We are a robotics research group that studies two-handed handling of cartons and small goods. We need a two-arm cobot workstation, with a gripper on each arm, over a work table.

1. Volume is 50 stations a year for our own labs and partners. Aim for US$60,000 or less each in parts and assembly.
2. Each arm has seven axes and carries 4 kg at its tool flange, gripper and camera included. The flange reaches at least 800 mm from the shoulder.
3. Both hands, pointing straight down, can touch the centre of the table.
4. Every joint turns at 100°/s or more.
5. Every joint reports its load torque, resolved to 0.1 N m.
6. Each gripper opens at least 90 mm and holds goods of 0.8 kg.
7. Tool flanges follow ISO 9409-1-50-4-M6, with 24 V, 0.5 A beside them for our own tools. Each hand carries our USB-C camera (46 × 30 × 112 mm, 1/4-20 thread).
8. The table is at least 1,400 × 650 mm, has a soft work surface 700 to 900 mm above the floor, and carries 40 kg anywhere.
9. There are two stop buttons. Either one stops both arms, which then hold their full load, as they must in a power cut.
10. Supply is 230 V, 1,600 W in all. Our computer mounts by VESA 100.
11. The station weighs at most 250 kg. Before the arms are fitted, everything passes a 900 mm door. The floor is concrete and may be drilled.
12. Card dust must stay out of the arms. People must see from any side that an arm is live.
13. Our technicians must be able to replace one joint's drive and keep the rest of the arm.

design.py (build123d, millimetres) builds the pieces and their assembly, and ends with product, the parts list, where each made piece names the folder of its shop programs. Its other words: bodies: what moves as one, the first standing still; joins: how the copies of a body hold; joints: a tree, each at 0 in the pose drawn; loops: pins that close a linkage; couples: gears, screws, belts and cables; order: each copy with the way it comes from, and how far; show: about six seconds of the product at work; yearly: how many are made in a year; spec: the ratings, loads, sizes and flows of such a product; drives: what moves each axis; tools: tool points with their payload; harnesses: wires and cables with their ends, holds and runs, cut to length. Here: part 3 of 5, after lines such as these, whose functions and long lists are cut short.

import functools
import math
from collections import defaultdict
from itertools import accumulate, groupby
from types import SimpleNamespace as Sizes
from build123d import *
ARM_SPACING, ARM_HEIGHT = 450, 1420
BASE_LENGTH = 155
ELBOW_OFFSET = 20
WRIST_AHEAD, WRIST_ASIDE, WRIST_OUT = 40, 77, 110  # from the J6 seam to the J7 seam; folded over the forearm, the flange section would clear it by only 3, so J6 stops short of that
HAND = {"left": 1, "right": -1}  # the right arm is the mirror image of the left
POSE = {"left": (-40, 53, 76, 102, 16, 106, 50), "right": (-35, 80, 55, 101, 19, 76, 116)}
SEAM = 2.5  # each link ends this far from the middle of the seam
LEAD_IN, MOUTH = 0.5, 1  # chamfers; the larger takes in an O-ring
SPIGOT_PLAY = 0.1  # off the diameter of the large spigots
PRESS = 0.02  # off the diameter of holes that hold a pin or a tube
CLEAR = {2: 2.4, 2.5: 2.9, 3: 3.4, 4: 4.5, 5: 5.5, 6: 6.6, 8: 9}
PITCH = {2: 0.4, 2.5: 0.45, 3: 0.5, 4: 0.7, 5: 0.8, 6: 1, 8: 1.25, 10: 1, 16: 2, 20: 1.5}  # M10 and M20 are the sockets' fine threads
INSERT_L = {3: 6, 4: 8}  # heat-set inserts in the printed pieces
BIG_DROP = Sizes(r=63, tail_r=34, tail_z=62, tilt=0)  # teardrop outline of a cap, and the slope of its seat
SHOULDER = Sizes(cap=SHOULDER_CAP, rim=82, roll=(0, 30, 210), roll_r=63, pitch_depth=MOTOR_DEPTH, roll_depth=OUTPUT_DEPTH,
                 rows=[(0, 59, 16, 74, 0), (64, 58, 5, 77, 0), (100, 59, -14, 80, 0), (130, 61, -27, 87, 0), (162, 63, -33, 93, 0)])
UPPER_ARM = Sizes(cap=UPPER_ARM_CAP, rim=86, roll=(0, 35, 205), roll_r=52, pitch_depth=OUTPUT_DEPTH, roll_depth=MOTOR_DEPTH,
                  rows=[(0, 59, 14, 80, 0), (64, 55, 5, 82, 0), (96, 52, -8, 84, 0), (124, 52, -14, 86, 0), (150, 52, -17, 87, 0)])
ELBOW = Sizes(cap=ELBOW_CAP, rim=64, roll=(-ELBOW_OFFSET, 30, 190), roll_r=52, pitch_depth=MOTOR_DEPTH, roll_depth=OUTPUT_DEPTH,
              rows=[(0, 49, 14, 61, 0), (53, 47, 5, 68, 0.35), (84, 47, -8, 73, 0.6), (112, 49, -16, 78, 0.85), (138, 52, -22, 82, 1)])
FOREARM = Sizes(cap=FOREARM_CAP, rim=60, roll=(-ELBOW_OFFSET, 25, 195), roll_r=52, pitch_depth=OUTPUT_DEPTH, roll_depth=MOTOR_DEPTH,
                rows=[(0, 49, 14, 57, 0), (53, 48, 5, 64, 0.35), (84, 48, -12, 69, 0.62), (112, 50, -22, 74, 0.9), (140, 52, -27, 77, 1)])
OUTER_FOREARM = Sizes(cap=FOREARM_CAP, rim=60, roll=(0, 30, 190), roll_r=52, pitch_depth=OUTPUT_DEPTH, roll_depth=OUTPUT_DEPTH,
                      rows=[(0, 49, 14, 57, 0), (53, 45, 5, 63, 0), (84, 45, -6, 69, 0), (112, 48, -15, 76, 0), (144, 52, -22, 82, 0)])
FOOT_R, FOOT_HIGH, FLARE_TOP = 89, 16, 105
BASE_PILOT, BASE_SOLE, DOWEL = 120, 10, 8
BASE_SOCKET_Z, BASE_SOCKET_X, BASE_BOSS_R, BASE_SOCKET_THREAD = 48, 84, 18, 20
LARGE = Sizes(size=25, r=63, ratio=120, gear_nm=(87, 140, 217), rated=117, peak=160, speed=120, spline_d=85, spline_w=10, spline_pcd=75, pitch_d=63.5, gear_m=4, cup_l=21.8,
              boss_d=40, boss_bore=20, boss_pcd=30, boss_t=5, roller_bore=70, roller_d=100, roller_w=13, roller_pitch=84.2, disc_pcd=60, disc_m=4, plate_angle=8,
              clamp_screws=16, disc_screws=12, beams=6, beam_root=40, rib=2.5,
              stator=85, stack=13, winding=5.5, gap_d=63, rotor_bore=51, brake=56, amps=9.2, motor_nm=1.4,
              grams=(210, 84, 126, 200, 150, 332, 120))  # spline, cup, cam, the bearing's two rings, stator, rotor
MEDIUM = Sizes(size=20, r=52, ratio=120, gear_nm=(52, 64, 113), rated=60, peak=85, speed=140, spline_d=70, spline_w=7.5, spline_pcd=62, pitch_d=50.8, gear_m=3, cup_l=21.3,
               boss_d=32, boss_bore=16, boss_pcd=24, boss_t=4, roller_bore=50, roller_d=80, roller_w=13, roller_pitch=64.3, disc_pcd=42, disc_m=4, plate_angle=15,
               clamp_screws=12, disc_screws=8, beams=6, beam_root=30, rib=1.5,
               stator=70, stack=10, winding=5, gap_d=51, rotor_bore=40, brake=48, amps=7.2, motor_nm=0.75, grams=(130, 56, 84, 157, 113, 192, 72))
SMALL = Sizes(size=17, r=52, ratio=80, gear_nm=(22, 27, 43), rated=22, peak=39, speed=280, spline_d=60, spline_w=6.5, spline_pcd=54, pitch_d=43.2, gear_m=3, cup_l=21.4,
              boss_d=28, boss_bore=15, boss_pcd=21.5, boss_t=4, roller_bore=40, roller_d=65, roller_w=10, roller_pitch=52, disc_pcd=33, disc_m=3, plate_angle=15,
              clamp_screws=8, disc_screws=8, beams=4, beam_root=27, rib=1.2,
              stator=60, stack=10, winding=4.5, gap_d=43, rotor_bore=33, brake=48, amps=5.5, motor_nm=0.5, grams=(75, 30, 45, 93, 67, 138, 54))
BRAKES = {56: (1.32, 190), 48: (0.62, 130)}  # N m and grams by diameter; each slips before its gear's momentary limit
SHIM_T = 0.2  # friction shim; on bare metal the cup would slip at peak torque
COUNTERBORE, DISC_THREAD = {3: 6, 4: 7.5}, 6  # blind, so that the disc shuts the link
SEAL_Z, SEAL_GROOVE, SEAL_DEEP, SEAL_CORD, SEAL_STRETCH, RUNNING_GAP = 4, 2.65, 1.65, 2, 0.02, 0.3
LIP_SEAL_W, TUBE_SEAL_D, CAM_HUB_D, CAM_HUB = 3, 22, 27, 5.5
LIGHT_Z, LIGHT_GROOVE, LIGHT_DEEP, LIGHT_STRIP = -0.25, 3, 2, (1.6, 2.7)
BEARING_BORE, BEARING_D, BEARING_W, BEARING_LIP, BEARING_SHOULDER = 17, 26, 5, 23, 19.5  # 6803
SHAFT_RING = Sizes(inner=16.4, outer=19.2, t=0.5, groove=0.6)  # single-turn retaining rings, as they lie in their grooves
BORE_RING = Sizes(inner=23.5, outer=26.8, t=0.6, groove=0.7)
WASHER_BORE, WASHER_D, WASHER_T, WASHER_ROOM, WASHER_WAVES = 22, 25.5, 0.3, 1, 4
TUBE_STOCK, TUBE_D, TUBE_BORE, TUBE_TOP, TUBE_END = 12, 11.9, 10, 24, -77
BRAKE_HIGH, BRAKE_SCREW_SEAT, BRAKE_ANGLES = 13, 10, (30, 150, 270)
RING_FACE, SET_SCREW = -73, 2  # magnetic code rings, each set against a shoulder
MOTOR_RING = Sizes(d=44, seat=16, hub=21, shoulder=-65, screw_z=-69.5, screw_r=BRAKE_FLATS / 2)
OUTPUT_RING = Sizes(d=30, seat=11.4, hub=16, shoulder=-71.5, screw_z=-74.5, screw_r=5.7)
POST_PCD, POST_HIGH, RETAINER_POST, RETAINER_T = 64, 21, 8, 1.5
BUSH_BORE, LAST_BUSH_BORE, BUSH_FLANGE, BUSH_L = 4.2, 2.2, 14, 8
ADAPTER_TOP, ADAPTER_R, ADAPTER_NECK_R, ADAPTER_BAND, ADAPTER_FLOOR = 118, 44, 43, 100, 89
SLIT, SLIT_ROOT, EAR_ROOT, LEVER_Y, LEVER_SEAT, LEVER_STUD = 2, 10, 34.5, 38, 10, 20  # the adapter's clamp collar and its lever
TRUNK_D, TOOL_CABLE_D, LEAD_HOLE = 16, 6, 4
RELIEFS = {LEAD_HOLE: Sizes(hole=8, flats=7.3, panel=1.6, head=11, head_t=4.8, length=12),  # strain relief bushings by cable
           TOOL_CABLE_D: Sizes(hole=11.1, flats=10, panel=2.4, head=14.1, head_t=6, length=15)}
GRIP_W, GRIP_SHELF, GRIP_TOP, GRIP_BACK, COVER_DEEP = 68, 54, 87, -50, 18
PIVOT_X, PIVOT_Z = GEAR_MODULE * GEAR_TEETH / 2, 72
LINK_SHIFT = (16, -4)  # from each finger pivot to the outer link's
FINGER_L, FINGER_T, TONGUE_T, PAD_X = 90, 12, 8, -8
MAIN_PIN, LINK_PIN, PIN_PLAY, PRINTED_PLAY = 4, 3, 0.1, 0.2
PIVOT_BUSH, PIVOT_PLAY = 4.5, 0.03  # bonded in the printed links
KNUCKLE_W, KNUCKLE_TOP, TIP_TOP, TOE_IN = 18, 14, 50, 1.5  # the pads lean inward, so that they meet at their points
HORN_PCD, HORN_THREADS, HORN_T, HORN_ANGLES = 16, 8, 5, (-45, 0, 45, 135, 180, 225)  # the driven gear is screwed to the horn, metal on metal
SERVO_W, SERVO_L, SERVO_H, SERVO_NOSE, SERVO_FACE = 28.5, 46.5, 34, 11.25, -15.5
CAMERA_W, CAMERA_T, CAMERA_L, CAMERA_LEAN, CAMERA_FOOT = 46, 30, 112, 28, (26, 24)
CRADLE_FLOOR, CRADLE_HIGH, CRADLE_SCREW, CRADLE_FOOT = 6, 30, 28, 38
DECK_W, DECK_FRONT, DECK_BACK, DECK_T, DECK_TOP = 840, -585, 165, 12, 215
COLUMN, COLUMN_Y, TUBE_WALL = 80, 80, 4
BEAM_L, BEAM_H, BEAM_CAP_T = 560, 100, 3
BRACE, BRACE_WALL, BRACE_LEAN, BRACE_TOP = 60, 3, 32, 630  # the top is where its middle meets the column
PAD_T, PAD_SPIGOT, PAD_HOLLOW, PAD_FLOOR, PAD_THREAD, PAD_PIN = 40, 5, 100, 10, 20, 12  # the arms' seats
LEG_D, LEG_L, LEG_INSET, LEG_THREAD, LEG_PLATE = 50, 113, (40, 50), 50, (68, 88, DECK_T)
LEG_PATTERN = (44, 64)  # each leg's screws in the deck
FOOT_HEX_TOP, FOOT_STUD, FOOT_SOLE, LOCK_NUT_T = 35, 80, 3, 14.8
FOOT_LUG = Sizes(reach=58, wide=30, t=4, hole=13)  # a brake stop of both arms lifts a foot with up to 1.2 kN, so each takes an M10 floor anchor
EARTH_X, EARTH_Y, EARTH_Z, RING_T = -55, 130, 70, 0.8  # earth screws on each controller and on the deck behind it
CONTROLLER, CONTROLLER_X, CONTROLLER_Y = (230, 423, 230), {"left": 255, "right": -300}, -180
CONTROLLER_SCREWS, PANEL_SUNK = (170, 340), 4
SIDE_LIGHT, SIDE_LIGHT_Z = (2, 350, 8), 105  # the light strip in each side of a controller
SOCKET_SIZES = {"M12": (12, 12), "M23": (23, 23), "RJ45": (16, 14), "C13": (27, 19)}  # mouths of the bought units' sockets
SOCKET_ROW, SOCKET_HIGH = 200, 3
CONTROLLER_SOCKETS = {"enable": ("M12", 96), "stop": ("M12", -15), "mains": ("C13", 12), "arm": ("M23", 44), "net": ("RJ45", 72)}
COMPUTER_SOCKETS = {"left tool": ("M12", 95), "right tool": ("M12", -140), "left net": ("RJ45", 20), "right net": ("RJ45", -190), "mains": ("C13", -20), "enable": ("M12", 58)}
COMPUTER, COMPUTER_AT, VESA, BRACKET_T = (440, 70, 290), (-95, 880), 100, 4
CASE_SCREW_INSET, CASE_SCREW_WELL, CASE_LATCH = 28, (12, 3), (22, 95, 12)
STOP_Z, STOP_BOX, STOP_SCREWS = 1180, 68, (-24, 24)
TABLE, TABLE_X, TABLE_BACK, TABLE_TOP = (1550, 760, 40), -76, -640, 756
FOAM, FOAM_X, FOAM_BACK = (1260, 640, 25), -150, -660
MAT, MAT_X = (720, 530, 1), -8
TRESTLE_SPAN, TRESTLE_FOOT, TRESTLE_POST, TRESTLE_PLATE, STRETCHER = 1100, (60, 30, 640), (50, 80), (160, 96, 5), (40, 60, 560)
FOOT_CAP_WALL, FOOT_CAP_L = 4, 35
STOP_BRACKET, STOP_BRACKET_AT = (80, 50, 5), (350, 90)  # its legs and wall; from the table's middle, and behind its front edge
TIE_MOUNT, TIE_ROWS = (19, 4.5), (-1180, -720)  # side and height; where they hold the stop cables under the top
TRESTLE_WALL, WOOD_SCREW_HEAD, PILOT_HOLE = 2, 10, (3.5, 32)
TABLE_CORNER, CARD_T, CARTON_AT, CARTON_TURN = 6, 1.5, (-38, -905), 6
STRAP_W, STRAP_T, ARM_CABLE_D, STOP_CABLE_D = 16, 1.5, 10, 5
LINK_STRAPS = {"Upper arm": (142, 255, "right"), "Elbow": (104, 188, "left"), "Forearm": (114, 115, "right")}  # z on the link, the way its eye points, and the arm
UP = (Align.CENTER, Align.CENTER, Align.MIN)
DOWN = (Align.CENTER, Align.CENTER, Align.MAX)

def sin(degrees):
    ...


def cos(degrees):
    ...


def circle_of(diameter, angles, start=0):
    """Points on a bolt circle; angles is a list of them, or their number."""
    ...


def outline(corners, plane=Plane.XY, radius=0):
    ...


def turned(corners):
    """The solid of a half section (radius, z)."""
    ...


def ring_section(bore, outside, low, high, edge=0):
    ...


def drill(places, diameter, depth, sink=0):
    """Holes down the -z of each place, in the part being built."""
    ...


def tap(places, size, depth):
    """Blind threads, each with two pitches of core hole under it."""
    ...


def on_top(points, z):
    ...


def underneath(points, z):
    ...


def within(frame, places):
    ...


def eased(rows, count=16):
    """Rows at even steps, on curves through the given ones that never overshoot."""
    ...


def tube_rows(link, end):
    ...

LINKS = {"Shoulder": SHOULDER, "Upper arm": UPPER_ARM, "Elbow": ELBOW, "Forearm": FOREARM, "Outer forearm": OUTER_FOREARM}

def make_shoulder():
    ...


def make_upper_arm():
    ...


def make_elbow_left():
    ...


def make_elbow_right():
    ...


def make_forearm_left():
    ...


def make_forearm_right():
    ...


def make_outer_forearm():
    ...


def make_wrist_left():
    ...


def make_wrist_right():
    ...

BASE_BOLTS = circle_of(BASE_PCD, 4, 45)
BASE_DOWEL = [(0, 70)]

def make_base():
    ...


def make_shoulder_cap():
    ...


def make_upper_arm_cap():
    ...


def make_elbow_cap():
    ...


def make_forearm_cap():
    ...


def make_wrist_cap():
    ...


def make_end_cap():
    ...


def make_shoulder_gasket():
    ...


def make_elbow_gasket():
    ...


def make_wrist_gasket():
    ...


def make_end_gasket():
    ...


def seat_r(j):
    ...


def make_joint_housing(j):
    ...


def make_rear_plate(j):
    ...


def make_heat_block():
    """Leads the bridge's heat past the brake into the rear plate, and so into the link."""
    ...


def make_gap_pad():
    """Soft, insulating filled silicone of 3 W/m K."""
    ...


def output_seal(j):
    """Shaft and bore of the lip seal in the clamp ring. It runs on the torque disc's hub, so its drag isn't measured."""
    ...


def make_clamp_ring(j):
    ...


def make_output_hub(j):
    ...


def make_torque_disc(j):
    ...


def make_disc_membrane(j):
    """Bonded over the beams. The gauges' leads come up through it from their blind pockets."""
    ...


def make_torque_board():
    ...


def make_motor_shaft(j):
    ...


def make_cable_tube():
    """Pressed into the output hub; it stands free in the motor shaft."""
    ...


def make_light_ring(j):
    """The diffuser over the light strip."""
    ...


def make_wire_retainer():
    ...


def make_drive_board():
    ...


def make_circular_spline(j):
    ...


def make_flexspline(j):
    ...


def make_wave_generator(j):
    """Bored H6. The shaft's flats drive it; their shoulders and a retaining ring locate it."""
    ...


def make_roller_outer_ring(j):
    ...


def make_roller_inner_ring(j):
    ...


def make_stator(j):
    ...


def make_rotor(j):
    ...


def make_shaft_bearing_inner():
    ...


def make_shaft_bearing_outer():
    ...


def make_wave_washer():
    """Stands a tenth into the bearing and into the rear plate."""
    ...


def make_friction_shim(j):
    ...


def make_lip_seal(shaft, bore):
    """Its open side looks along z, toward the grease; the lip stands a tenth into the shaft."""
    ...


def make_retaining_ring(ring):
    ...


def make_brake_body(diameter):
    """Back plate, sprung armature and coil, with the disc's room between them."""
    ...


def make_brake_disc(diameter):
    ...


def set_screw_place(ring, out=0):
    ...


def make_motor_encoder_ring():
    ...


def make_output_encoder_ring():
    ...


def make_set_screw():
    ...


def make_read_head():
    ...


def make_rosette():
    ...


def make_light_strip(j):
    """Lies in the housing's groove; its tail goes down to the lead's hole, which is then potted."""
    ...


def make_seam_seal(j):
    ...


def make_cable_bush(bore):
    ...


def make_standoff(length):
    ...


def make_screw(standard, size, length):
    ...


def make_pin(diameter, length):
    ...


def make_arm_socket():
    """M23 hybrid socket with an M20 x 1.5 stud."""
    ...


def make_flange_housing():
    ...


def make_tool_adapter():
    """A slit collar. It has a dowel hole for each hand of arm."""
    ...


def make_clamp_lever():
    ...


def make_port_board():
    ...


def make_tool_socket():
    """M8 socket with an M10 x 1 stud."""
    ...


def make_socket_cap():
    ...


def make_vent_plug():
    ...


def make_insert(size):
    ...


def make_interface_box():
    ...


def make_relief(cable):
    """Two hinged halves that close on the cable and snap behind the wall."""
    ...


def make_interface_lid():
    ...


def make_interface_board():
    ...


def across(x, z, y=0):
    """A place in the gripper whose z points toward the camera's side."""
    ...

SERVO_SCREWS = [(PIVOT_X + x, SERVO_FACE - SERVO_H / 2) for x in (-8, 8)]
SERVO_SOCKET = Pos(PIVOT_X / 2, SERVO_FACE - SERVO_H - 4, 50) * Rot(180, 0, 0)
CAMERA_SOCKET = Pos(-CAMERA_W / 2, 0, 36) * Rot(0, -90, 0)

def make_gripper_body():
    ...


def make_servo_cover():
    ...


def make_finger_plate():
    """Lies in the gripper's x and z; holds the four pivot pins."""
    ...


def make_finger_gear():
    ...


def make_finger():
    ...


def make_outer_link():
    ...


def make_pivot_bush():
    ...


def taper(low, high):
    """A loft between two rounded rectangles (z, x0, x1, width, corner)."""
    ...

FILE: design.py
TIP_PEG = ((KNUCKLE_TOP, PAD_X + 3, 6, 10, 2), (TIP_TOP - 4, PAD_X + 1.5, PAD_X + 4.2, 4, 1))
TIP_SEAT = Pos(0, 0, KNUCKLE_TOP) * Rot(0, -TOE_IN, 0) * Pos(0, 0, -KNUCKLE_TOP)


def make_knuckle():
    x, z = LINK_SHIFT
    with BuildPart() as knuckle:
        extrude(outline([(-5.5, -4, 2), (x + 4, z - 5.5, 2), (x + 5.5, z + 4, 2), (8.5, KNUCKLE_TOP + 1), (-5.5, KNUCKLE_TOP + 1)], Plane.XZ), KNUCKLE_W / 2, both=True)
        split(bisect_by=Plane(TIP_SEAT).offset(KNUCKLE_TOP), keep=Keep.BOTTOM)
        extrude(outline([(-10, -15), (30, -15), (30, z + 2.5), (-10, 8.5)], Plane.XZ), TONGUE_T / 2 + 0.3, both=True, mode=Mode.SUBTRACT)
        add(TIP_SEAT * taper(*TIP_PEG))
        drill([across(0, 0, KNUCKLE_W / 2), across(x, z, KNUCKLE_W / 2)], LINK_PIN + PRINTED_PLAY, KNUCKLE_W)
    return knuckle.part


def make_fingertip():
    with BuildPart() as tip:
        add(taper((KNUCKLE_TOP, PAD_X, 10, 17, 4), (TIP_TOP, PAD_X, PAD_X + 4, 6, 1.5)))
        add(taper(*TIP_PEG), mode=Mode.SUBTRACT)
    return tip.part


def make_camera_cradle():
    """Fairs the camera into the gripper's body."""
    screws = [(-CRADLE_SCREW, 0), (CRADLE_SCREW, 0)]
    with BuildPart() as cradle:
        for z, wide, thick, corner in ((0, GRIP_W, CRADLE_FOOT, 15), (CRADLE_HIGH / 2, GRIP_W - 5, CRADLE_FOOT - 1, 13), (CRADLE_HIGH, CAMERA_W + 4, CAMERA_T + 4, 10.7)):
            with BuildSketch(Plane.XY.offset(z)):
                RectangleRounded(wide, thick, corner)
        loft()
        with BuildSketch(Plane.XY.offset(CRADLE_FLOOR)):
            RectangleRounded(CAMERA_W + 0.6, CAMERA_T + 0.6, 9)
        extrude(amount=CRADLE_HIGH, mode=Mode.SUBTRACT)
        drill(underneath([(0, 0)], 0), 6.8, CRADLE_FLOOR, 12)  # 1/4-20 tripod screw
        drill(on_top(screws, CRADLE_HIGH), COUNTERBORE[3], CRADLE_HIGH - CRADLE_FLOOR)
        drill(on_top(screws, CRADLE_FLOOR), CLEAR[3], CRADLE_FLOOR)
    return cradle.part


def make_camera():
    with BuildPart() as camera:
        with BuildSketch():
            RectangleRounded(CAMERA_W, CAMERA_T, 9)
        extrude(amount=CAMERA_L)
        fillet(camera.edges().group_by(Axis.Z)[-1], 4)
        with Locations(*[Pos(0, way * (CAMERA_T / 2 - 10), CAMERA_L - 22) * Rot(90, 0, 0) for way in (-1, 1)]):  # fisheye lenses
            Sphere(14)
        drill(underneath([(0, 0)], 0), 6.35, 8)
        with BuildSketch(Plane(CAMERA_SOCKET)):  # USB-C
            SlotOverall(8.4, 2.6)
        extrude(amount=-6.5, mode=Mode.SUBTRACT)
    return camera.part


def make_camera_screw():
    return turned([(0, -12), (3.175, -12), (3.175, -2.825), (6, 0), (0, 0)])


def make_servo_case():
    with BuildPart() as case:
        with Locations((PIVOT_X, SERVO_FACE, PIVOT_Z + SERVO_NOSE)):
            Box(SERVO_W, SERVO_H, SERVO_L, align=(Align.CENTER, Align.MAX, Align.MAX))
        fillet(case.edges().filter_by(Axis.Y), 2)
        with Locations(SERVO_SOCKET):
            Box(13, 8, 7, align=DOWN)
        drill([across(PIVOT_X, PIVOT_Z, SERVO_FACE)], 20.7, 3.1)
        drill(on_top(SERVO_SCREWS, PIVOT_Z + SERVO_NOSE), 2.5, 5)
    return case.part


def make_servo_horn():
    with BuildPart() as horn:
        Cylinder(10.25, HORN_T, align=DOWN)
        drill(on_top(circle_of(HORN_PCD, HORN_THREADS), 0), 2, HORN_T)
    return horn.part


# ================================================================ stand
COLUMN_L = ARM_HEIGHT - BEAM_H / 2 - DECK_TOP
BRACE_L = (BRACE_TOP - DECK_TOP) / cos(BRACE_LEAN)
DECK_LEGS = [(x * (DECK_W / 2 - LEG_INSET[0]), y) for x in (-1, 1) for y in (DECK_FRONT + LEG_INSET[1], DECK_BACK - LEG_INSET[1])]
LEG_SCREWS = [(x * LEG_PATTERN[0] / 2, y * LEG_PATTERN[1] / 2) for x in (-1, 1) for y in (-1, 1)]
LEG_TOP = DECK_TOP - DECK_T - LEG_PLATE[2]
SIDE_LIGHTS = [Pos(x * (CONTROLLER[0] - SIDE_LIGHT[0]) / 2, 0, SIDE_LIGHT_Z) for x in (-1, 1)]
CONTROLLER_FEET = [(x * CONTROLLER_SCREWS[0] / 2, y * CONTROLLER_SCREWS[1] / 2) for x in (-1, 1) for y in (-1, 1)]
DECK_EARTHS = [(x + EARTH_X, EARTH_Y) for x in CONTROLLER_X.values()]
CONTROLLER_EARTH = Pos(EARTH_X, CONTROLLER[1] / 2 - PANEL_SUNK, EARTH_Z) * Rot(-90, 0, 0)
FRONT_SOCKET = Pos(0, PANEL_SUNK - SOCKET_HIGH - CONTROLLER[1] / 2, 28) * Rot(90, 0, 0)  # for the table's stop button
VESA_SCREWS = [(x * VESA / 2, y * VESA / 2) for x in (-1, 1) for y in (-1, 1)]  # VESA 100
STOP_PLANE = Plane((0, COLUMN / 2, STOP_Z - DECK_TOP), (0, 0, 1), (0, 1, 0))  # on the column's back, out of the arms' way
STOP_THREADS = [STOP_PLANE.location * Pos(x, 0, 0) for x in STOP_SCREWS]
STOP_GLANDS = {side: Pos(0, h * (STOP_BOX / 2 + 12), 20) * Rot(-90 * h, 0, 0) for side, h in HAND.items()}
PAD_SECTION = [(FOOT_R, 0, 1), (FOOT_R, PAD_T, 1), ((BASE_PILOT - SPIGOT_PLAY) / 2, PAD_T), ((BASE_PILOT - SPIGOT_PLAY) / 2, PAD_T + PAD_SPIGOT, LEAD_IN),
               (PAD_HOLLOW / 2, PAD_T + PAD_SPIGOT, LEAD_IN), (PAD_HOLLOW / 2, PAD_FLOOR), (0, PAD_FLOOR), (0, 0)]
LEG_SECTION = [(LEG_D / 2, 0, 1), (LEG_D / 2, LEG_L), (0, LEG_L), (0, 0)]


def box_tube(wide, high, wall, length):
    with BuildPart() as tube:
        with BuildSketch():
            RectangleRounded(wide, high, 2 * wall)
            RectangleRounded(wide - 2 * wall, high - 2 * wall, wall, mode=Mode.SUBTRACT)
        extrude(amount=length)
    return tube.part


def make_deck():
    with BuildPart() as deck:
        with BuildSketch():
            with Locations((0, (DECK_FRONT + DECK_BACK) / 2)):
                RectangleRounded(DECK_W, DECK_BACK - DECK_FRONT, 20)
            with Locations((0, COLUMN_Y)):  # vents the column
                Circle(10, mode=Mode.SUBTRACT)
            with Locations(*[(x, CONTROLLER_Y) for x in CONTROLLER_X.values()]):
                with Locations(*CONTROLLER_FEET):
                    Circle(CLEAR[8] / 2, mode=Mode.SUBTRACT)
            with Locations(*DECK_LEGS):
                with Locations(*LEG_SCREWS):
                    Circle(CLEAR[8] / 2, mode=Mode.SUBTRACT)
        extrude(amount=DECK_T)
        drill(on_top(DECK_EARTHS, DECK_T), 4, DECK_T)
    return deck.part


def make_stand_leg():
    with BuildPart() as leg:
        revolve(outline(LEG_SECTION, Plane.XZ), Axis.Z)
        tap(underneath([(0, 0)], 0), 16, LEG_THREAD)
    return leg.part


def make_leg_plate():
    with BuildPart() as plate:
        add(slab(LEG_PLATE, 19))
        drill(on_top(LEG_SCREWS, LEG_PLATE[2]), 8, LEG_PLATE[2])
    return plate.part


def make_levelling_foot():
    top = FOOT_HEX_TOP + FOOT_STUD
    with BuildPart() as foot:  # its stud turns in the base, and is drawn as one with it
        revolve(outline([(0, FOOT_SOLE), (40, FOOT_SOLE), (40, FOOT_SOLE + 3), (18, 12), (15, 16), (8, 20), (8, top), (0, top)], Plane.XZ), Axis.Z)
        with BuildSketch(Plane.XY.offset(FOOT_HEX_TOP)):
            RegularPolygon(12, 6, major_radius=False)
        extrude(amount=-9)
        with BuildSketch(Plane.XY.offset(FOOT_SOLE)):
            SlotCenterPoint((FOOT_LUG.reach / 2, 0), (FOOT_LUG.reach, 0), FOOT_LUG.wide)
            with Locations((FOOT_LUG.reach, 0)):
                Circle(FOOT_LUG.hole / 2, mode=Mode.SUBTRACT)
        extrude(amount=FOOT_LUG.t)
    return foot.part


def make_foot_sole():
    return turned(ring_section(0, 78, 0, FOOT_SOLE))


def make_lock_nut():
    with BuildPart() as nut:
        with BuildSketch():
            RegularPolygon(12, 6, major_radius=False)
            Circle(8, mode=Mode.SUBTRACT)
        extrude(amount=LOCK_NUT_T)
    return nut.part


def make_column():
    with BuildPart() as column:
        add(box_tube(COLUMN, COLUMN, TUBE_WALL, COLUMN_L))
        drill(STOP_THREADS, 4, TUBE_WALL)
    return column.part


def make_beam():
    return box_tube(COLUMN, BEAM_H, TUBE_WALL, BEAM_L)


def make_beam_cap():
    with BuildPart() as cap:
        with BuildSketch():
            RectangleRounded(COLUMN - TUBE_WALL, BEAM_H - TUBE_WALL, 1.5 * TUBE_WALL)
            Circle(2, mode=Mode.SUBTRACT)  # vent for welding
        extrude(amount=BEAM_CAP_T)
    return cap.part


def make_brace():
    with BuildPart() as brace:
        with Locations((0, 0, -BRACE)):
            add(box_tube(BRACE, BRACE, BRACE_WALL, BRACE_L + 2 * BRACE))
        split(bisect_by=Plane((0, 0, 0), z_dir=(sin(BRACE_LEAN), 0, cos(BRACE_LEAN))))
        split(bisect_by=Plane((0, 0, BRACE_L), z_dir=(cos(BRACE_LEAN), 0, -sin(BRACE_LEAN))))
    return brace.part


def make_beam_pad():
    with BuildPart() as pad:
        revolve(outline(PAD_SECTION, Plane.XZ), Axis.Z)
        tap(on_top(BASE_BOLTS, PAD_T), 8, PAD_THREAD)
        drill(on_top(BASE_DOWEL, PAD_T), DOWEL - PRESS, PAD_PIN + 0.5)
        drill(on_top(BASE_DOWEL, PAD_T), DOWEL - 0.2, PAD_PIN + 3)
    return pad.part


def controller_socket(use):
    return Pos(CONTROLLER_SOCKETS[use][1], CONTROLLER[1] / 2 - PANEL_SUNK + SOCKET_HIGH, SOCKET_ROW) * Rot(-90, 0, 0)


def computer_socket(use):
    return Pos(COMPUTER_SOCKETS[use][1], COMPUTER[2] / 2 + SOCKET_HIGH, COMPUTER[1] - 25) * Rot(-90, 0, 0)


def add_socket(kind, mouth):
    """A socket's shroud, on the unit being built."""
    wide, high = SOCKET_SIZES[kind]
    with BuildSketch(Plane(mouth), mode=Mode.PRIVATE) as shroud:
        for grow, mode in ((2, Mode.ADD), (0, Mode.SUBTRACT)):
            Circle((wide + grow) / 2, mode=mode) if wide == high else Rectangle(wide + grow, high + grow, mode=mode)
    extrude(shroud.sketch, -SOCKET_HIGH)

def make_controller():
    wide, long, high = CONTROLLER
    with BuildPart() as case:
        Box(wide, long, high, align=UP)
        fillet(case.edges().filter_by(Axis.Y), 22)
        for y in (-long / 2, long / 2):  # sunken end panels
            with BuildSketch(Plane.XZ.offset(y)):
                with Locations((0, high / 2)):
                    RectangleRounded(wide - 12, high - 12, 16)
            extrude(amount=PANEL_SUNK, both=True, mode=Mode.SUBTRACT)
        with Locations(*SIDE_LIGHTS):
            Box(*SIDE_LIGHT, mode=Mode.SUBTRACT)
        with Locations(*[(0, -long / 2, z) for z in range(50, 190, 16)]):  # louvres
            Box(wide - 70, 2 * PANEL_SUNK + 6, 6, mode=Mode.SUBTRACT)
        for use, (kind, _) in CONTROLLER_SOCKETS.items():
            add_socket(kind, controller_socket(use))
        add_socket("M12", FRONT_SOCKET)
        drill(underneath(CONTROLLER_FEET, 0), 8, 14)
        drill([CONTROLLER_EARTH], 4, 11)
    return case.part


def make_controller_light():
    with BuildPart() as light:
        Box(*SIDE_LIGHT)
    return light.part


def make_computer_bracket():
    with BuildPart() as bracket:
        with BuildSketch():
            RectangleRounded(VESA + 24, VESA + 24, 8)
        extrude(amount=BRACKET_T)
        drill(on_top(VESA_SCREWS, BRACKET_T), CLEAR[4], BRACKET_T)
    return bracket.part


def make_computer():
    """Its mounting face lies on z = 0, about the VESA pattern."""
    screw = make_screw("ISO7380", 4, 8)
    with BuildPart() as case:
        with BuildSketch():
            with Locations((COMPUTER_AT[0], 0)):
                RectangleRounded(COMPUTER[0], COMPUTER[2], 22)
        extrude(amount=COMPUTER[1])
        for use, (kind, _) in COMPUTER_SOCKETS.items():
            add_socket(kind, computer_socket(use))
        drill(underneath(VESA_SCREWS, 0), 4, 10)
        corners = [(COMPUTER_AT[0] + x * (COMPUTER[0] / 2 - CASE_SCREW_INSET), y * (COMPUTER[2] / 2 - CASE_SCREW_INSET)) for x in (-1, 1) for y in (-1, 1)]
        drill(underneath(corners, 0), *CASE_SCREW_WELL)
        with Locations(*underneath(corners, CASE_SCREW_WELL[1])):
            add(screw)
        with Locations((COMPUTER_AT[0] - COMPUTER[0] / 2, 0, COMPUTER[1] / 3)):  # the latch on its edge
            Box(*CASE_LATCH, align=(Align.MAX, Align.CENTER, Align.CENTER))
    return case.part


def make_computer_bumper():
    with BuildPart() as rim:
        with BuildSketch(Plane.XY.offset(-3)):
            with Locations((COMPUTER_AT[0], 0)):
                RectangleRounded(COMPUTER[0] + 20, COMPUTER[2] + 20, 32)
                RectangleRounded(COMPUTER[0], COMPUTER[2], 22, mode=Mode.SUBTRACT)
        extrude(amount=16)
    return rim.part


def make_stop_box():
    with BuildPart() as box:
        Box(STOP_BOX, STOP_BOX, 53, align=UP)
        fillet(box.edges().filter_by(Axis.Z), 6)
        with Locations(*STOP_GLANDS.values()):
            Cylinder(7, 12, align=DOWN)
        drill(on_top([(x, 0) for x in STOP_SCREWS], 53), 8, 49)
        drill(on_top([(x, 0) for x in STOP_SCREWS], 4), CLEAR[4], 4)
    return box.part


def make_stop_button():
    return turned([(0, 53), (14, 53), (14, 70), (19.5, 70), (19.5, 84, 5), (0, 84)])


def oval_strap(rows, z, angle):
    """A band round a tube of those rows, with an eye for the sleeved cable."""
    near = [min(eased(rows, 200), key=lambda row: abs(row[0] - at)) for at in (z - STRAP_W / 2, z, z + STRAP_W / 2)]
    with BuildPart() as strap:
        for grow, mode in ((STRAP_T + 0.3, Mode.ADD), (0.1, Mode.SUBTRACT)):
            for at, half, y0, y1, x in near:
                with BuildSketch(Plane.XY.offset(at)):
                    with Locations((x, (y0 + y1) / 2)):
                        Ellipse(half + grow, (y1 - y0) / 2 + grow)
            loft(ruled=True, mode=mode)
            if mode is Mode.ADD:
                with Locations(strap_eye(rows, z, angle)):
                    Cylinder(TRUNK_D / 2 + 4, STRAP_W - 4)
        with Locations(strap_eye(rows, z, angle)):
            Cylinder(TRUNK_D / 2, STRAP_W, mode=Mode.SUBTRACT)
    return strap.part


def strap_eye(rows, z, angle):
    _, half, y0, y1, x = min(eased(rows, 200), key=lambda row: abs(row[0] - z))
    off = TRUNK_D / 2 + 4
    return (x + (half + off) * cos(angle), (y0 + y1) / 2 + ((y1 - y0) / 2 + off) * sin(angle), z)


def strap_rows(name):
    return [(*row[:4], row[4] * HAND[LINK_STRAPS[name][2]]) for row in tube_rows(LINKS[name], LINKS[name].roll[2] - SEAM)]


def make_link_strap(name):
    return oval_strap(strap_rows(name), *LINK_STRAPS[name][:2])


NECK_EYE = Pos(ADAPTER_R + STRAP_T + TRUNK_D / 2, 0, 0) * Rot(90, 0, 0)
BASE_EYE = (*circle_of(2 * (BIG_DROP.r + STRAP_T) + TRUNK_D, [-70])[0], TRUNK_D)
BEAM_EYE = (0, -BEAM_H / 2 - STRAP_T - TRUNK_D / 2, TRUNK_D)
COLUMN_EYES = {(side, use): (h * (COLUMN / 2 + STRAP_T + d / 2), y, d) for side, h in HAND.items() for use, y, d in (("arm", -25, ARM_CABLE_D), ("tool", 0, TRUNK_D), ("stop", 24, STOP_CABLE_D))}


def make_neck_strap():
    with BuildPart() as strap:
        revolve(outline(ring_section(2 * ADAPTER_R, 2 * (ADAPTER_R + STRAP_T), -STRAP_W / 2, STRAP_W / 2), Plane.XZ), Axis.Z)
        with Locations(NECK_EYE):
            Cylinder(TRUNK_D / 2 + STRAP_T - 0.2, STRAP_W - 4)
            Cylinder(TRUNK_D / 2 + 0.05, STRAP_W, mode=Mode.SUBTRACT)
    return strap.part


def make_plain_strap(wide, high, corner, eyes):
    """A band round a rounded bar, with eyes (x, y, cable diameter)."""
    with BuildPart() as strap:
        with BuildSketch():
            for grow, mode in ((STRAP_T, Mode.ADD), (0, Mode.SUBTRACT)):
                if 2 * corner < wide:
                    RectangleRounded(wide + 2 * grow, high + 2 * grow, corner + grow, mode=mode)
                else:
                    Circle(corner + grow, mode=mode)
                for x, y, cable in eyes:
                    with Locations((x, y)):
                        Circle(cable / 2 + grow, mode=mode)
        extrude(amount=STRAP_W / 2, both=True)
    return strap.part


# ================================================================ table
TABLE_Y = TABLE_BACK - TABLE[1] / 2
TRESTLE_TOP = TABLE_TOP - TABLE[2]
TRESTLE_FOOT_Z = FOOT_CAP_WALL + TRESTLE_FOOT[1] / 2
TRESTLE_POST_L = TRESTLE_TOP - TRESTLE_PLATE[2] - TRESTLE_FOOT[1] - FOOT_CAP_WALL
TRESTLE_SCREWS = [(x * (TRESTLE_PLATE[0] / 2 - 12), y * (TRESTLE_PLATE[1] / 2 - 12)) for x in (-1, 1) for y in (-1, 1)]
BRACKET_PLACE = Plane((STOP_BRACKET_AT[0] - STOP_BOX / 2, STOP_BRACKET_AT[1] - TABLE[1] / 2, 0), (0, 0, -1), (1, 0, 0)).location
BRACKET_FACE = Pos(STOP_BRACKET[0] / 2, 0, STOP_BOX / 2) * Rot(90, 0, 0)
BRACKET_THREADS = [BRACKET_FACE * Pos(x, 0, 0) for x in STOP_SCREWS]
BRACKET_SCREWS = [Pos(STOP_BRACKET[2], STOP_BRACKET[1] / 2, STOP_BOX / 2 + z) * Rot(0, 90, 0) for z in STOP_SCREWS]
TABLE_PILOTS = [(side * TRESTLE_SPAN / 2 + x, y) for side in (-1, 1) for x, y in TRESTLE_SCREWS] + [tuple(place.position)[:2] for place in within(BRACKET_PLACE, BRACKET_SCREWS)]


def slab(size, corner):
    with BuildPart() as sheet:
        with BuildSketch():
            RectangleRounded(size[0], size[1], corner)
        extrude(amount=size[2])
    return sheet.part


def make_table_top():
    with BuildPart() as top:
        add(slab(TABLE, TABLE_CORNER))
        drill(underneath(TABLE_PILOTS, 0), *PILOT_HOLE)
    return top.part


def make_foam_pad():
    return slab(FOAM, 3)


def make_work_mat():
    return slab(MAT, 8)


def make_table_foot():
    return box_tube(*TRESTLE_FOOT[:2], TRESTLE_WALL, TRESTLE_FOOT[2])


def make_foot_cap():
    wide, high = TRESTLE_FOOT[:2]
    with BuildPart() as cap:
        for grow, mode in ((FOOT_CAP_WALL, Mode.ADD), (0, Mode.SUBTRACT)):
            with BuildSketch(Plane.XY.offset(-FOOT_CAP_L)):
                RectangleRounded(wide + 2 * grow, high + 2 * grow, 2 * TRESTLE_WALL)
            extrude(amount=FOOT_CAP_L + grow, mode=mode)
    return cap.part


def make_stop_bracket():
    down, back, wall = STOP_BRACKET
    with BuildPart() as bracket:
        extrude(outline([(0, 0), (down, 0), (down, wall), (wall, wall), (wall, back), (0, back)]), STOP_BOX)
        drill(BRACKET_THREADS, 4, wall)
        drill(BRACKET_SCREWS, CLEAR[5], wall, WOOD_SCREW_HEAD)
    return bracket.part


def make_tie_mount():
    side, high = TIE_MOUNT
    with BuildPart() as mount:
        Box(side / 3, side / 2, high, align=UP)
        Box(side, side / 4, high - 1.2, align=UP, mode=Mode.SUBTRACT)
        Box(side, side, high / 3, align=UP)
    return mount.part


def make_table_post():
    return box_tube(*TRESTLE_POST, TRESTLE_WALL, TRESTLE_POST_L)


def make_table_stretcher():
    return box_tube(*STRETCHER[:2], TRESTLE_WALL, TRESTLE_SPAN - TRESTLE_POST[0])


def make_table_plate():
    with BuildPart() as plate:
        add(slab(TRESTLE_PLATE, 8))
        drill(underneath(TRESTLE_SCREWS, 0), CLEAR[5], TRESTLE_PLATE[2], WOOD_SCREW_HEAD)
    return plate.part


def make_wood_screw():
    return turned([(0, -35), (2.5, -30), (2.5, -2.5), (WOOD_SCREW_HEAD / 2, 0), (0, 0)])


def make_carton():
    """The blank being folded: lid and tuck flap lie flat, the back wall and a side flap stand up."""
    half = [(132, -113), (138, -42), (78, -33), (150, 8), (150, 88), (100, 100), (100, 170)]
    with BuildPart() as carton:
        with BuildSketch() as blank:
            Polygon(*half, *[(-x, y) for x, y in half[::-1]], align=None)
            fillet([corner for corner in blank.vertices() if abs(corner.X) > 110], 28)
        extrude(amount=CARD_T)
        with Locations((0, 170 - CARD_T / 2, 0)):
            Box(200, CARD_T, 50, align=UP)
        with Locations((100 - CARD_T / 2, 135, 0)):
            Box(CARD_T, 70, 50, align=UP)
    return carton.part


# ================================================================ axes
def arm_frames(side, pose=None):
    """The frames of the base and of the seven links."""
    h = HAND[side]
    q = [h * angle for angle in pose or POSE[side]]
    steps = [Pos(0, 0, BASE_LENGTH) * Rot(0, 0, q[0]),
             Pos(0, SHOULDER.roll[1], SHOULDER.roll[2]) * Rot(0, q[1], 0),
             Pos(*UPPER_ARM.roll) * Rot(0, 0, q[2]),
             Pos(-h * ELBOW_OFFSET, -ELBOW.roll[1], ELBOW.roll[2]) * Rot(0, 0, 180) * Rot(0, q[3], 0),
             Pos(-h * ELBOW_OFFSET, FOREARM.roll[1], FOREARM.roll[2]) * Rot(0, 0, 180 + q[4]),
             Pos(*OUTER_FOREARM.roll) * Rot(0, q[5], 0),
             Pos(-h * WRIST_AHEAD, WRIST_ASIDE, WRIST_OUT) * Rot(0, -90 * h, 0) * Rot(0, 0, q[6])]
    frames = [Pos(h * ARM_SPACING / 2, 0, ARM_HEIGHT) * Rot(90, 0, 0)]
    for step in steps:
        frames.append(frames[-1] * step)
    return frames


def link_places(side):
    """Where each casting lies."""
    h, f = HAND[side], arm_frames(side)
    return {"Shoulder": f[1] * Pos(0, SHOULDER.roll[1], SHOULDER.roll[2]) * Rot(180, 0, 0), "Upper arm": f[2],
            "Elbow": f[3] * Pos(-h * ELBOW_OFFSET, -ELBOW.roll[1], ELBOW.roll[2]) * Rot(0, 180, 0), "Forearm": f[4],
            "Outer forearm": f[5] * Pos(*OUTER_FOREARM.roll) * Rot(180, 0, 0), "Wrist": f[6]}


# ================================================================ pieces
PIECES, MAKERS = {}, {}
SILVER, WHITE, BLACK, YELLOW, GREY, BRIGHT = "#c4c5c7 paint", "#efeceb plastic", "black plastic", "#e8c416 plastic", "#9b9a97 paint", "zinc steel"
SCREW_NAMES = {"ISO4762": "Cap screw", "ISO7380": "Button screw", "ISO10642": "Sunk screw"}


def made(name, material, finish, maker, *sizes, **more):
    PIECES[name] = {"folder": name.lower().replace(" ", "_"), "material": material, "finish": finish, **more}
    MAKERS[name] = functools.partial(maker, *sizes)


def bought(name, sold_as, maker, *sizes, **more):
    PIECES[name] = {"bought": sold_as, **more}
    MAKERS[name] = functools.partial(maker, *sizes)
    return name


def threads(places, size, length, male=False, pitch=None):
    return [{"male": male, "d": size, "pitch": pitch or PITCH[size], "from": point(p), "to": point(p, 0, 0, -length)} for p in places]


def point(place, x=0, y=0, z=0):
    return [round(v, 3) for v in (place * Pos(x, y, z)).position]


def way(place, x=0, y=0, z=1):
    return [round(v, 6) for v in ((place * Pos(x, y, z)).position - place.position).normalized()]


for title, maker in {"Base": make_base, "Shoulder": make_shoulder, "Upper arm": make_upper_arm, "Elbow left": make_elbow_left, "Elbow right": make_elbow_right,
                     "Forearm left": make_forearm_left, "Forearm right": make_forearm_right, "Outer forearm": make_outer_forearm,
                     "Wrist left": make_wrist_left, "Wrist right": make_wrist_right}.items():
    made(title, "aluminium A356", SILVER, maker)
for title, maker in {"Shoulder cap": make_shoulder_cap, "Upper arm cap": make_upper_arm_cap, "Elbow cap": make_elbow_cap, "Forearm cap": make_forearm_cap,
                     "Wrist cap": make_wrist_cap, "End cap": make_end_cap}.items():
    made(title, "PA12", WHITE, maker)
for title, maker in {"Shoulder gasket": make_shoulder_gasket, "Elbow gasket": make_elbow_gasket, "Wrist gasket": make_wrist_gasket, "End gasket": make_end_gasket}.items():
    made(title, "rubber EPDM", "light grey rubber", maker)
for j in (LARGE, MEDIUM, SMALL):
    made(f"Joint housing {j.size}", "aluminium 6061-T6", "aluminium", make_joint_housing, j)
    made(f"Clamp ring {j.size}", "aluminium 6061-T6", "aluminium", make_clamp_ring, j)
    made(f"Output hub {j.size}", "aluminium 7075-T6", "aluminium", make_output_hub, j)
    made(f"Torque disc {j.size}", "aluminium 7075-T6", "aluminium", make_torque_disc, j)
    made(f"Disc membrane {j.size}", "rubber EPDM", "light grey rubber", make_disc_membrane, j)
    made(f"Motor shaft {j.size}", "steel C45", "steel", make_motor_shaft, j)
    gear = f"strain wave reducer, {'' if j is SMALL else 'high-torque '}cup component set {j.size}, {j.ratio} to 1, " + "{} N m at 2000 rpm, {} average, {} peak, bored to order".format(*j.gear_nm)
    roller = f"crossed roller bearing {j.roller_bore} x {j.roller_d} x {j.roller_w}, sealed"
    motor = f"frameless motor {j.stator} x {j.stack}, 48 V, {j.motor_nm} N m, with a thermistor in its winding"
    for (title, sold_as, maker, finish), grams in zip([("Circular spline", gear, make_circular_spline, "steel"), ("Flexspline", gear, make_flexspline, "steel"), ("Wave generator", gear, make_wave_generator, "steel"),
                                                       ("Roller bearing outer ring", roller, make_roller_outer_ring, "steel"), ("Roller bearing inner ring", roller, make_roller_inner_ring, "steel"),
                                                       ("Stator", motor, make_stator, "copper"), ("Rotor", motor, make_rotor, "blackened steel")], j.grams):
        bought(f"{title} {j.size}", sold_as, maker, j, material="steel", finish=finish, grams=grams)
    bought(f"Output seal {j.size}", "shaft seal {} x {} x {}, NBR, springless".format(*output_seal(j), LIP_SEAL_W), make_lip_seal, *output_seal(j), material="rubber NBR", finish="black rubber")
    bought(f"Friction shim {j.size}", f"diamond-coated friction shim {j.boss_d} x {j.boss_bore} x {SHIM_T}, friction 0.6", make_friction_shim, j, material="steel", finish="nickel")
for j in (LARGE, MEDIUM):  # the small joints share these with the medium ones
    made(f"Rear plate {2 * j.r}", "aluminium 6061-T6", "aluminium", make_rear_plate, j)
    made(f"Seam ring {2 * j.r}", "acrylic", "#4fe3ee plastic", make_light_ring, j)
    bought(f"Seam seal {2 * j.r}", f"ORING {2 * (seat_r(j) - SEAL_DEEP) / (1 + SEAL_STRETCH):.0f}x{SEAL_CORD}", make_seam_seal, j)
    bought(f"Light strip {2 * j.r}", f"COB LED strip {LIGHT_STRIP[1]} wide, cyan, 12 V 1 W, cut for a {2 * j.r} ring, with leads", make_light_strip, j, material="silicone", finish="#4fe3ee plastic")
for title, sizes in {"Shaft seal": (BEARING_BORE, BEARING_LIP), "Tube seal": (TUBE_STOCK, TUBE_SEAL_D)}.items():  # they keep the gear's grease from motor, brake and encoders
    bought(title, "shaft seal {} x {} x {}, NBR, springless".format(*sizes, LIP_SEAL_W), make_lip_seal, *sizes, material="rubber NBR", finish="black rubber")
for title, seat, ring in (("Shaft ring", f"{BEARING_BORE} shaft", SHAFT_RING), ("Bore ring", f"{BEARING_D} bore", BORE_RING)):
    bought(title, f"single-turn spiral retaining ring for a {seat}", make_retaining_ring, ring, material="spring steel", finish="blackened steel", flexible=True)
for size, (torque, grams) in BRAKES.items():
    brake = f"flat spring brake for robot joints {size} x {BRAKE_HIGH}, power-off, {torque} N m, 48 V 6 W"
    bought(f"Brake body {size}", brake, make_brake_body, size, material="steel", finish="blackened steel", grams=grams - 15)
    bought(f"Brake disc {size}", brake, make_brake_disc, size, material="steel", finish="steel", grams=15)
made("Cable tube", "stainless steel 304", "steel", make_cable_tube)
made("Wire retainer", "aluminium 5052-H32", "aluminium", make_wire_retainer)
made("Heat block", "aluminium 6061-T6", "aluminium", make_heat_block)
made("Gap pad", "silicone", "#8fa3b8 rubber", make_gap_pad)
made("Drive board", "FR4", "green", make_drive_board)
made("Torque board", "FR4", "green", make_torque_board)
BALL_BEARING = f"ball bearing 6803-2RS C3, {BEARING_BORE} x {BEARING_D} x {BEARING_W}, sealed"
bought("Shaft bearing inner ring", BALL_BEARING, make_shaft_bearing_inner, material="steel", finish="steel", grams=3)
bought("Shaft bearing outer ring", BALL_BEARING, make_shaft_bearing_outer, material="steel", finish="steel", grams=5)
bought("Wave washer", f"wave washer {WASHER_BORE} x {WASHER_D} x {WASHER_T}, 1.7 free, 55 N at {WASHER_ROOM}", make_wave_washer, material="spring steel", finish="blackened steel", flexible=True)
bought("Strain gauge", "foil strain gauge, 45 degree shear rosette, half bridge 2 x 1000 ohm, for aluminium, with leads", make_rosette, material="epoxy", finish="#c98a2e plastic", grams=0.1)
for title, ring, maker, grams in (("Motor encoder ring", MOTOR_RING, make_motor_encoder_ring, 22), ("Output encoder ring", OUTPUT_RING, make_output_encoder_ring, 8)):
    bought(title, f"magnetic code ring {ring.d}, on a set-screw hub bored {ring.seat}", maker, material="steel", finish="blackened steel", grams=grams, threads=threads(set_screw_place(ring), SET_SCREW, SET_SCREW))
bought("Set screw", f"ISO4026 M{SET_SCREW}x{SET_SCREW}", make_set_screw)
bought("Read head", "absolute magnetic encoder read head, SPI, 3.3 V", make_read_head, material="epoxy", finish=BLACK, grams=0.1)
for bore in (BUSH_BORE, LAST_BUSH_BORE):
    bought(f"Cable bush {bore:.0f}", f"slit cable bush for a {TUBE_BORE} bore, grips {bore:.0f} to {bore + 1:.0f}", make_cable_bush, bore, material="silicone", finish="black rubber", grams=1)
for length in (POST_HIGH, RETAINER_POST):
    bought(f"Standoff {length}", f"hexagon standoff M3 x {length}, male and female", make_standoff, length, material="brass", finish="brass",
           threads=threads([Pos()], 3, 6, male=True) + threads([Pos(0, 0, length)], 3, 6.5))
bought("Arm socket", "M23 hybrid panel socket, 20 A", make_arm_socket, material="brass", finish="nickel", grams=60, threads=threads([Pos()], BASE_SOCKET_THREAD, 12, male=True))
bought("Tool socket", "M8 panel socket, 4 poles, 30 V 4 A, with leads", make_tool_socket, material="brass", finish="nickel", grams=8,
       threads=threads([Pos()], 10, 8, male=True) + threads([Pos(0, 0, 6)], 8, 5, pitch=1))
bought("Socket cap", "screw cap for an M8 socket", make_socket_cap, material="PA6", finish=BLACK, grams=1, threads=threads([Pos()], 8, 4, male=True, pitch=1))
bought("Clamp lever", f"clamping lever M4 x {LEVER_STUD}", make_clamp_lever, material="stainless steel", finish="steel", grams=14, threads=threads([Pos()], 4, LEVER_STUD, male=True))
bought("Vent plug", "membrane vent M10 x 1", make_vent_plug, material="PA6", finish=BLACK, grams=2, threads=threads([Pos()], 10, 6, male=True))
made("Flange housing", "aluminium 6061-T6", "aluminium", make_flange_housing)
made("Tool adapter", "aluminium 6061-T6", "aluminium", make_tool_adapter)
made("Port board", "FR4", "green", make_port_board)
made("Interface board", "FR4", "green", make_interface_board)
for title, maker in {"Interface box": make_interface_box, "Interface lid": make_interface_lid, "Gripper body": make_gripper_body, "Servo cover": make_servo_cover,
                     "Outer link": make_outer_link, "Camera cradle": make_camera_cradle}.items():
    made(title, "PA12", BLACK, maker)
for cable, relief in RELIEFS.items():
    bought(f"Strain relief {cable}", f"strain relief bushing, hole {relief.hole} x {relief.flats}", make_relief, cable, material="PA6", finish=BLACK)
made("Finger", "PA12", YELLOW, make_finger)
made("Knuckle", "PA12", YELLOW, make_knuckle)
bought("Pivot bush", f"bronze plain bush {LINK_PIN} x {PIVOT_BUSH} x {TONGUE_T}", make_pivot_bush, material="bronze", finish="bronze")
made("Fingertip", "rubber", "black rubber", make_fingertip)
made("Finger plate", "aluminium 6061-T6", "black anodised", make_finger_plate)
made("Finger gear", "steel C45", "steel", make_finger_gear)
SERVO = "bus servo actuator 28.5 x 46.5 x 34, 12 V, 4.1 N m"
bought("Servo case", SERVO, make_servo_case, material="aluminium", finish=BLACK, grams=77, threads=threads(on_top(SERVO_SCREWS, PIVOT_Z + SERVO_NOSE), 2.5, 5))
bought("Servo horn", SERVO, make_servo_horn, material="aluminium", finish="aluminium", grams=5, threads=threads(on_top(circle_of(HORN_PCD, HORN_THREADS), 0), 2, HORN_T))
bought("Camera", "panoramic camera, USB-C, 5 V 4 W", make_camera, material="ABS", finish=BLACK, grams=180, threads=threads(underneath([(0, 0)], 0), 6.35, 8, pitch=1.27))
bought("Camera screw", "countersunk tripod screw 1/4-20 x 12", make_camera_screw, material="steel", finish="steel", threads=threads([Pos(0, 0, -3)], 6.35, 9, male=True, pitch=1.27))
made("Deck", "mild steel S235", "#3c3e40 paint", make_deck)
for title, maker in {"Stand leg": make_stand_leg, "Leg plate": make_leg_plate, "Column": make_column, "Brace": make_brace, "Beam": make_beam, "Beam cap": make_beam_cap, "Beam pad": make_beam_pad,
                     "Computer bracket": make_computer_bracket}.items():
    made(title, "mild steel S235", GREY, maker)
FOOT = "bolt-down levelling foot 80, M16 x 80, with a lug for an M10 floor anchor, rubber pad, captive stud for 3 kN of lift"
bought("Foot sole", FOOT, make_foot_sole, material="rubber NBR", finish="black rubber", grams=18)
bought("Levelling foot", FOOT, make_levelling_foot, material="steel", finish="zinc steel", grams=220,
       threads=threads([Pos(0, 0, FOOT_HEX_TOP + FOOT_STUD)], 16, FOOT_STUD, male=True))
bought("Lock nut", "ISO4032 M16", make_lock_nut)
CONTROL = ("arm controller, 100 to 240 V by an earthed, switched and fused inlet, 48 V 500 W out with 10 A cut-out, set to draw at most 480 W from the mains, brake chopper and bus terminator, safe joint limits, "
           "two two-channel stop inputs, safety relays for two monitored 48 V rails fused at 2 A and for an enable output")
bought("Controller", CONTROL, make_controller, material="steel", finish="#c9cbcc paint", grams=11000, threads=threads(underneath(CONTROLLER_FEET, 0), 8, 14) + threads([CONTROLLER_EARTH], 4, 11))
bought("Controller light", CONTROL, make_controller_light, material="PC", finish="#4fe3ee plastic", grams=7)
bought("Computer", "policy computer, 230 V 600 W by an earthed, switched and fused inlet, with fused 12 V 2 A camera and gripper outputs, the latter behind an enable input", make_computer, material="aluminium", finish="#c2bcb6 paint", grams=6000, threads=threads(underneath(VESA_SCREWS, 0), 4, 10))
bought("Computer bumper", "edge bumper of the computer", make_computer_bumper, material="rubber", finish="black rubber", grams=200)
STOP = "emergency stop station, four NC contacts, 24 V"
bought("Stop box", STOP, make_stop_box, material="PC", finish="yellow plastic", grams=150)
bought("Stop button", STOP, make_stop_button, material="PC", finish="red plastic", grams=30)
STRAPS = {"Base strap": (make_plain_strap, 2 * BIG_DROP.r, 2 * BIG_DROP.r, BIG_DROP.r, [BASE_EYE]), "Beam strap": (make_plain_strap, COLUMN, BEAM_H, 2 * TUBE_WALL, [BEAM_EYE]),
          "Column strap": (make_plain_strap, COLUMN, COLUMN, 2 * TUBE_WALL, list(COLUMN_EYES.values())), "Neck strap": (make_neck_strap,),
          **{f"{name} strap": (make_link_strap, name) for name in LINK_STRAPS}}
for title, recipe in STRAPS.items():
    bought(title, f"hook-and-loop cable strap {STRAP_W} wide, cut for the {title.lower()[:-6]}", *recipe, material="fabric", grams=6,
           finish="#a9a8aa fabric" if title == "Neck strap" else "#dedbdc fabric")
made("Table top", "maple", "maple", make_table_top)
for title, maker in {"Table foot": make_table_foot, "Table post": make_table_post, "Table stretcher": make_table_stretcher, "Table plate": make_table_plate, "Stop bracket": make_stop_bracket}.items():
    made(title, "mild steel S235", "black paint", maker)
bought("Foot cap", "rubber ferrule for tube 60 x 30", make_foot_cap, material="rubber", finish="black rubber")
bought("Tie mount", "adhesive cable tie mount {0} x {0}".format(*TIE_MOUNT), make_tie_mount, material="PA6", finish=BLACK)
bought("Wood screw", "WOOD 5x35", make_wood_screw)
made("Foam pad", "foam", "#55524f foam", make_foam_pad)
made("Work mat", "silicone", "#2f2e2e rubber", make_work_mat)
bought("Carton", "folding carton blank, E flute", make_carton, material="card", finish="#c99a68 card", grams=35, prop=True)

# ================================================================ where each copy lies, what holds it, and the order of fitting
# The screws in the arms are class 12.9, set with sealing thread locker, which also shuts the countersunk holes; each base is bedded on flange sealant
# The table stands free of the stand; both are listed in the one body that stays still
PLACES, BODIES = defaultdict(list), {"stand": []}
JOINS, AXES, COUPLES, LOOPS, DRIVES, TOOLS = [], [], [], [], [], []
ABOVE, BELOW, FRONT, BEHIND = [0, 0, 1], [0, 0, -1], [0, -1, 0], [0, 1, 0]

class Steps(list):
    """The steps of the whole product, or of a group that is built aside."""

    def many(self, piece, places, body, source=None, travel=30):
        names = [f"{piece}-{len(PLACES[piece]) + k + 1}" for k in range(len(places))]
        PLACES[piece] += places
        BODIES.setdefault(body, []).extend(names)
        self.append({"put": list(names), **({"from": source, "travel": travel} if source else {})})
        return names

    def one(self, piece, place, body, source=None, travel=30, **joins):
        name = self.many(piece, [place], body, source, travel)[0]
        JOINS.extend([name, other, kind] for kind, other in joins.items())
        return name

    def also(self, piece, place, body, **joins):
        """The other part of the unit that was put last."""
        name = self.one(piece, place, body, **joins)
        self[-2]["put"] += self[-1]["put"]
        self.pop()
        return name

    def group(self, name, steps, source, travel):
        self += [{"group": name, "steps": steps}, {"put": ["@" + name], "from": source, "travel": travel}]

    def screws(self, standard, size, length, places, body, deep=60, **look):
        piece = bought(f"{SCREW_NAMES[standard]} M{size}x{length}", f"{standard} M{size}x{length}", make_screw, standard, size, length, **look)
        return [name for source, alike in groupby(places, way) for name in self.many(piece, list(alike), body, source, length + deep)]

    def inserts(self, inserts, frame, body, held_by):
        for size, places in inserts.items():
            piece = bought(f"Insert M{size}", f"INSERT M{size}x{INSERT_L[size]}", make_insert, size)
            for source, alike in groupby(within(frame, places), way):
                JOINS.extend([name, held_by, "press"] for name in self.many(piece, list(alike), body, source, 50))

    def wound(self, piece, place, body, **joins):
        """A strap or strip, which is wound into its place."""
        name = self.one(piece, place, body, **joins)
        self[-1]["in_place"] = "wound"
        return name

    def code_ring(self, piece, ring, frame, body):
        self.one(piece, frame, body, way(frame, z=-1), 15)
        screw, = within(frame, set_screw_place(ring))
        self.one("Set screw", screw, body, way(screw), ring.d / 2)

    def pin(self, diameter, length, place, body, held_by, join="press", deep=5, standard="ISO2338"):
        """A dowel whose outer end lies at the place."""
        piece = bought(f"Dowel {diameter}x{length}", f"{standard} {diameter}x{length}", make_pin, diameter, length)
        return self.one(piece, place * Pos(0, 0, -length), body, way(place), length + deep, **{join: held_by})
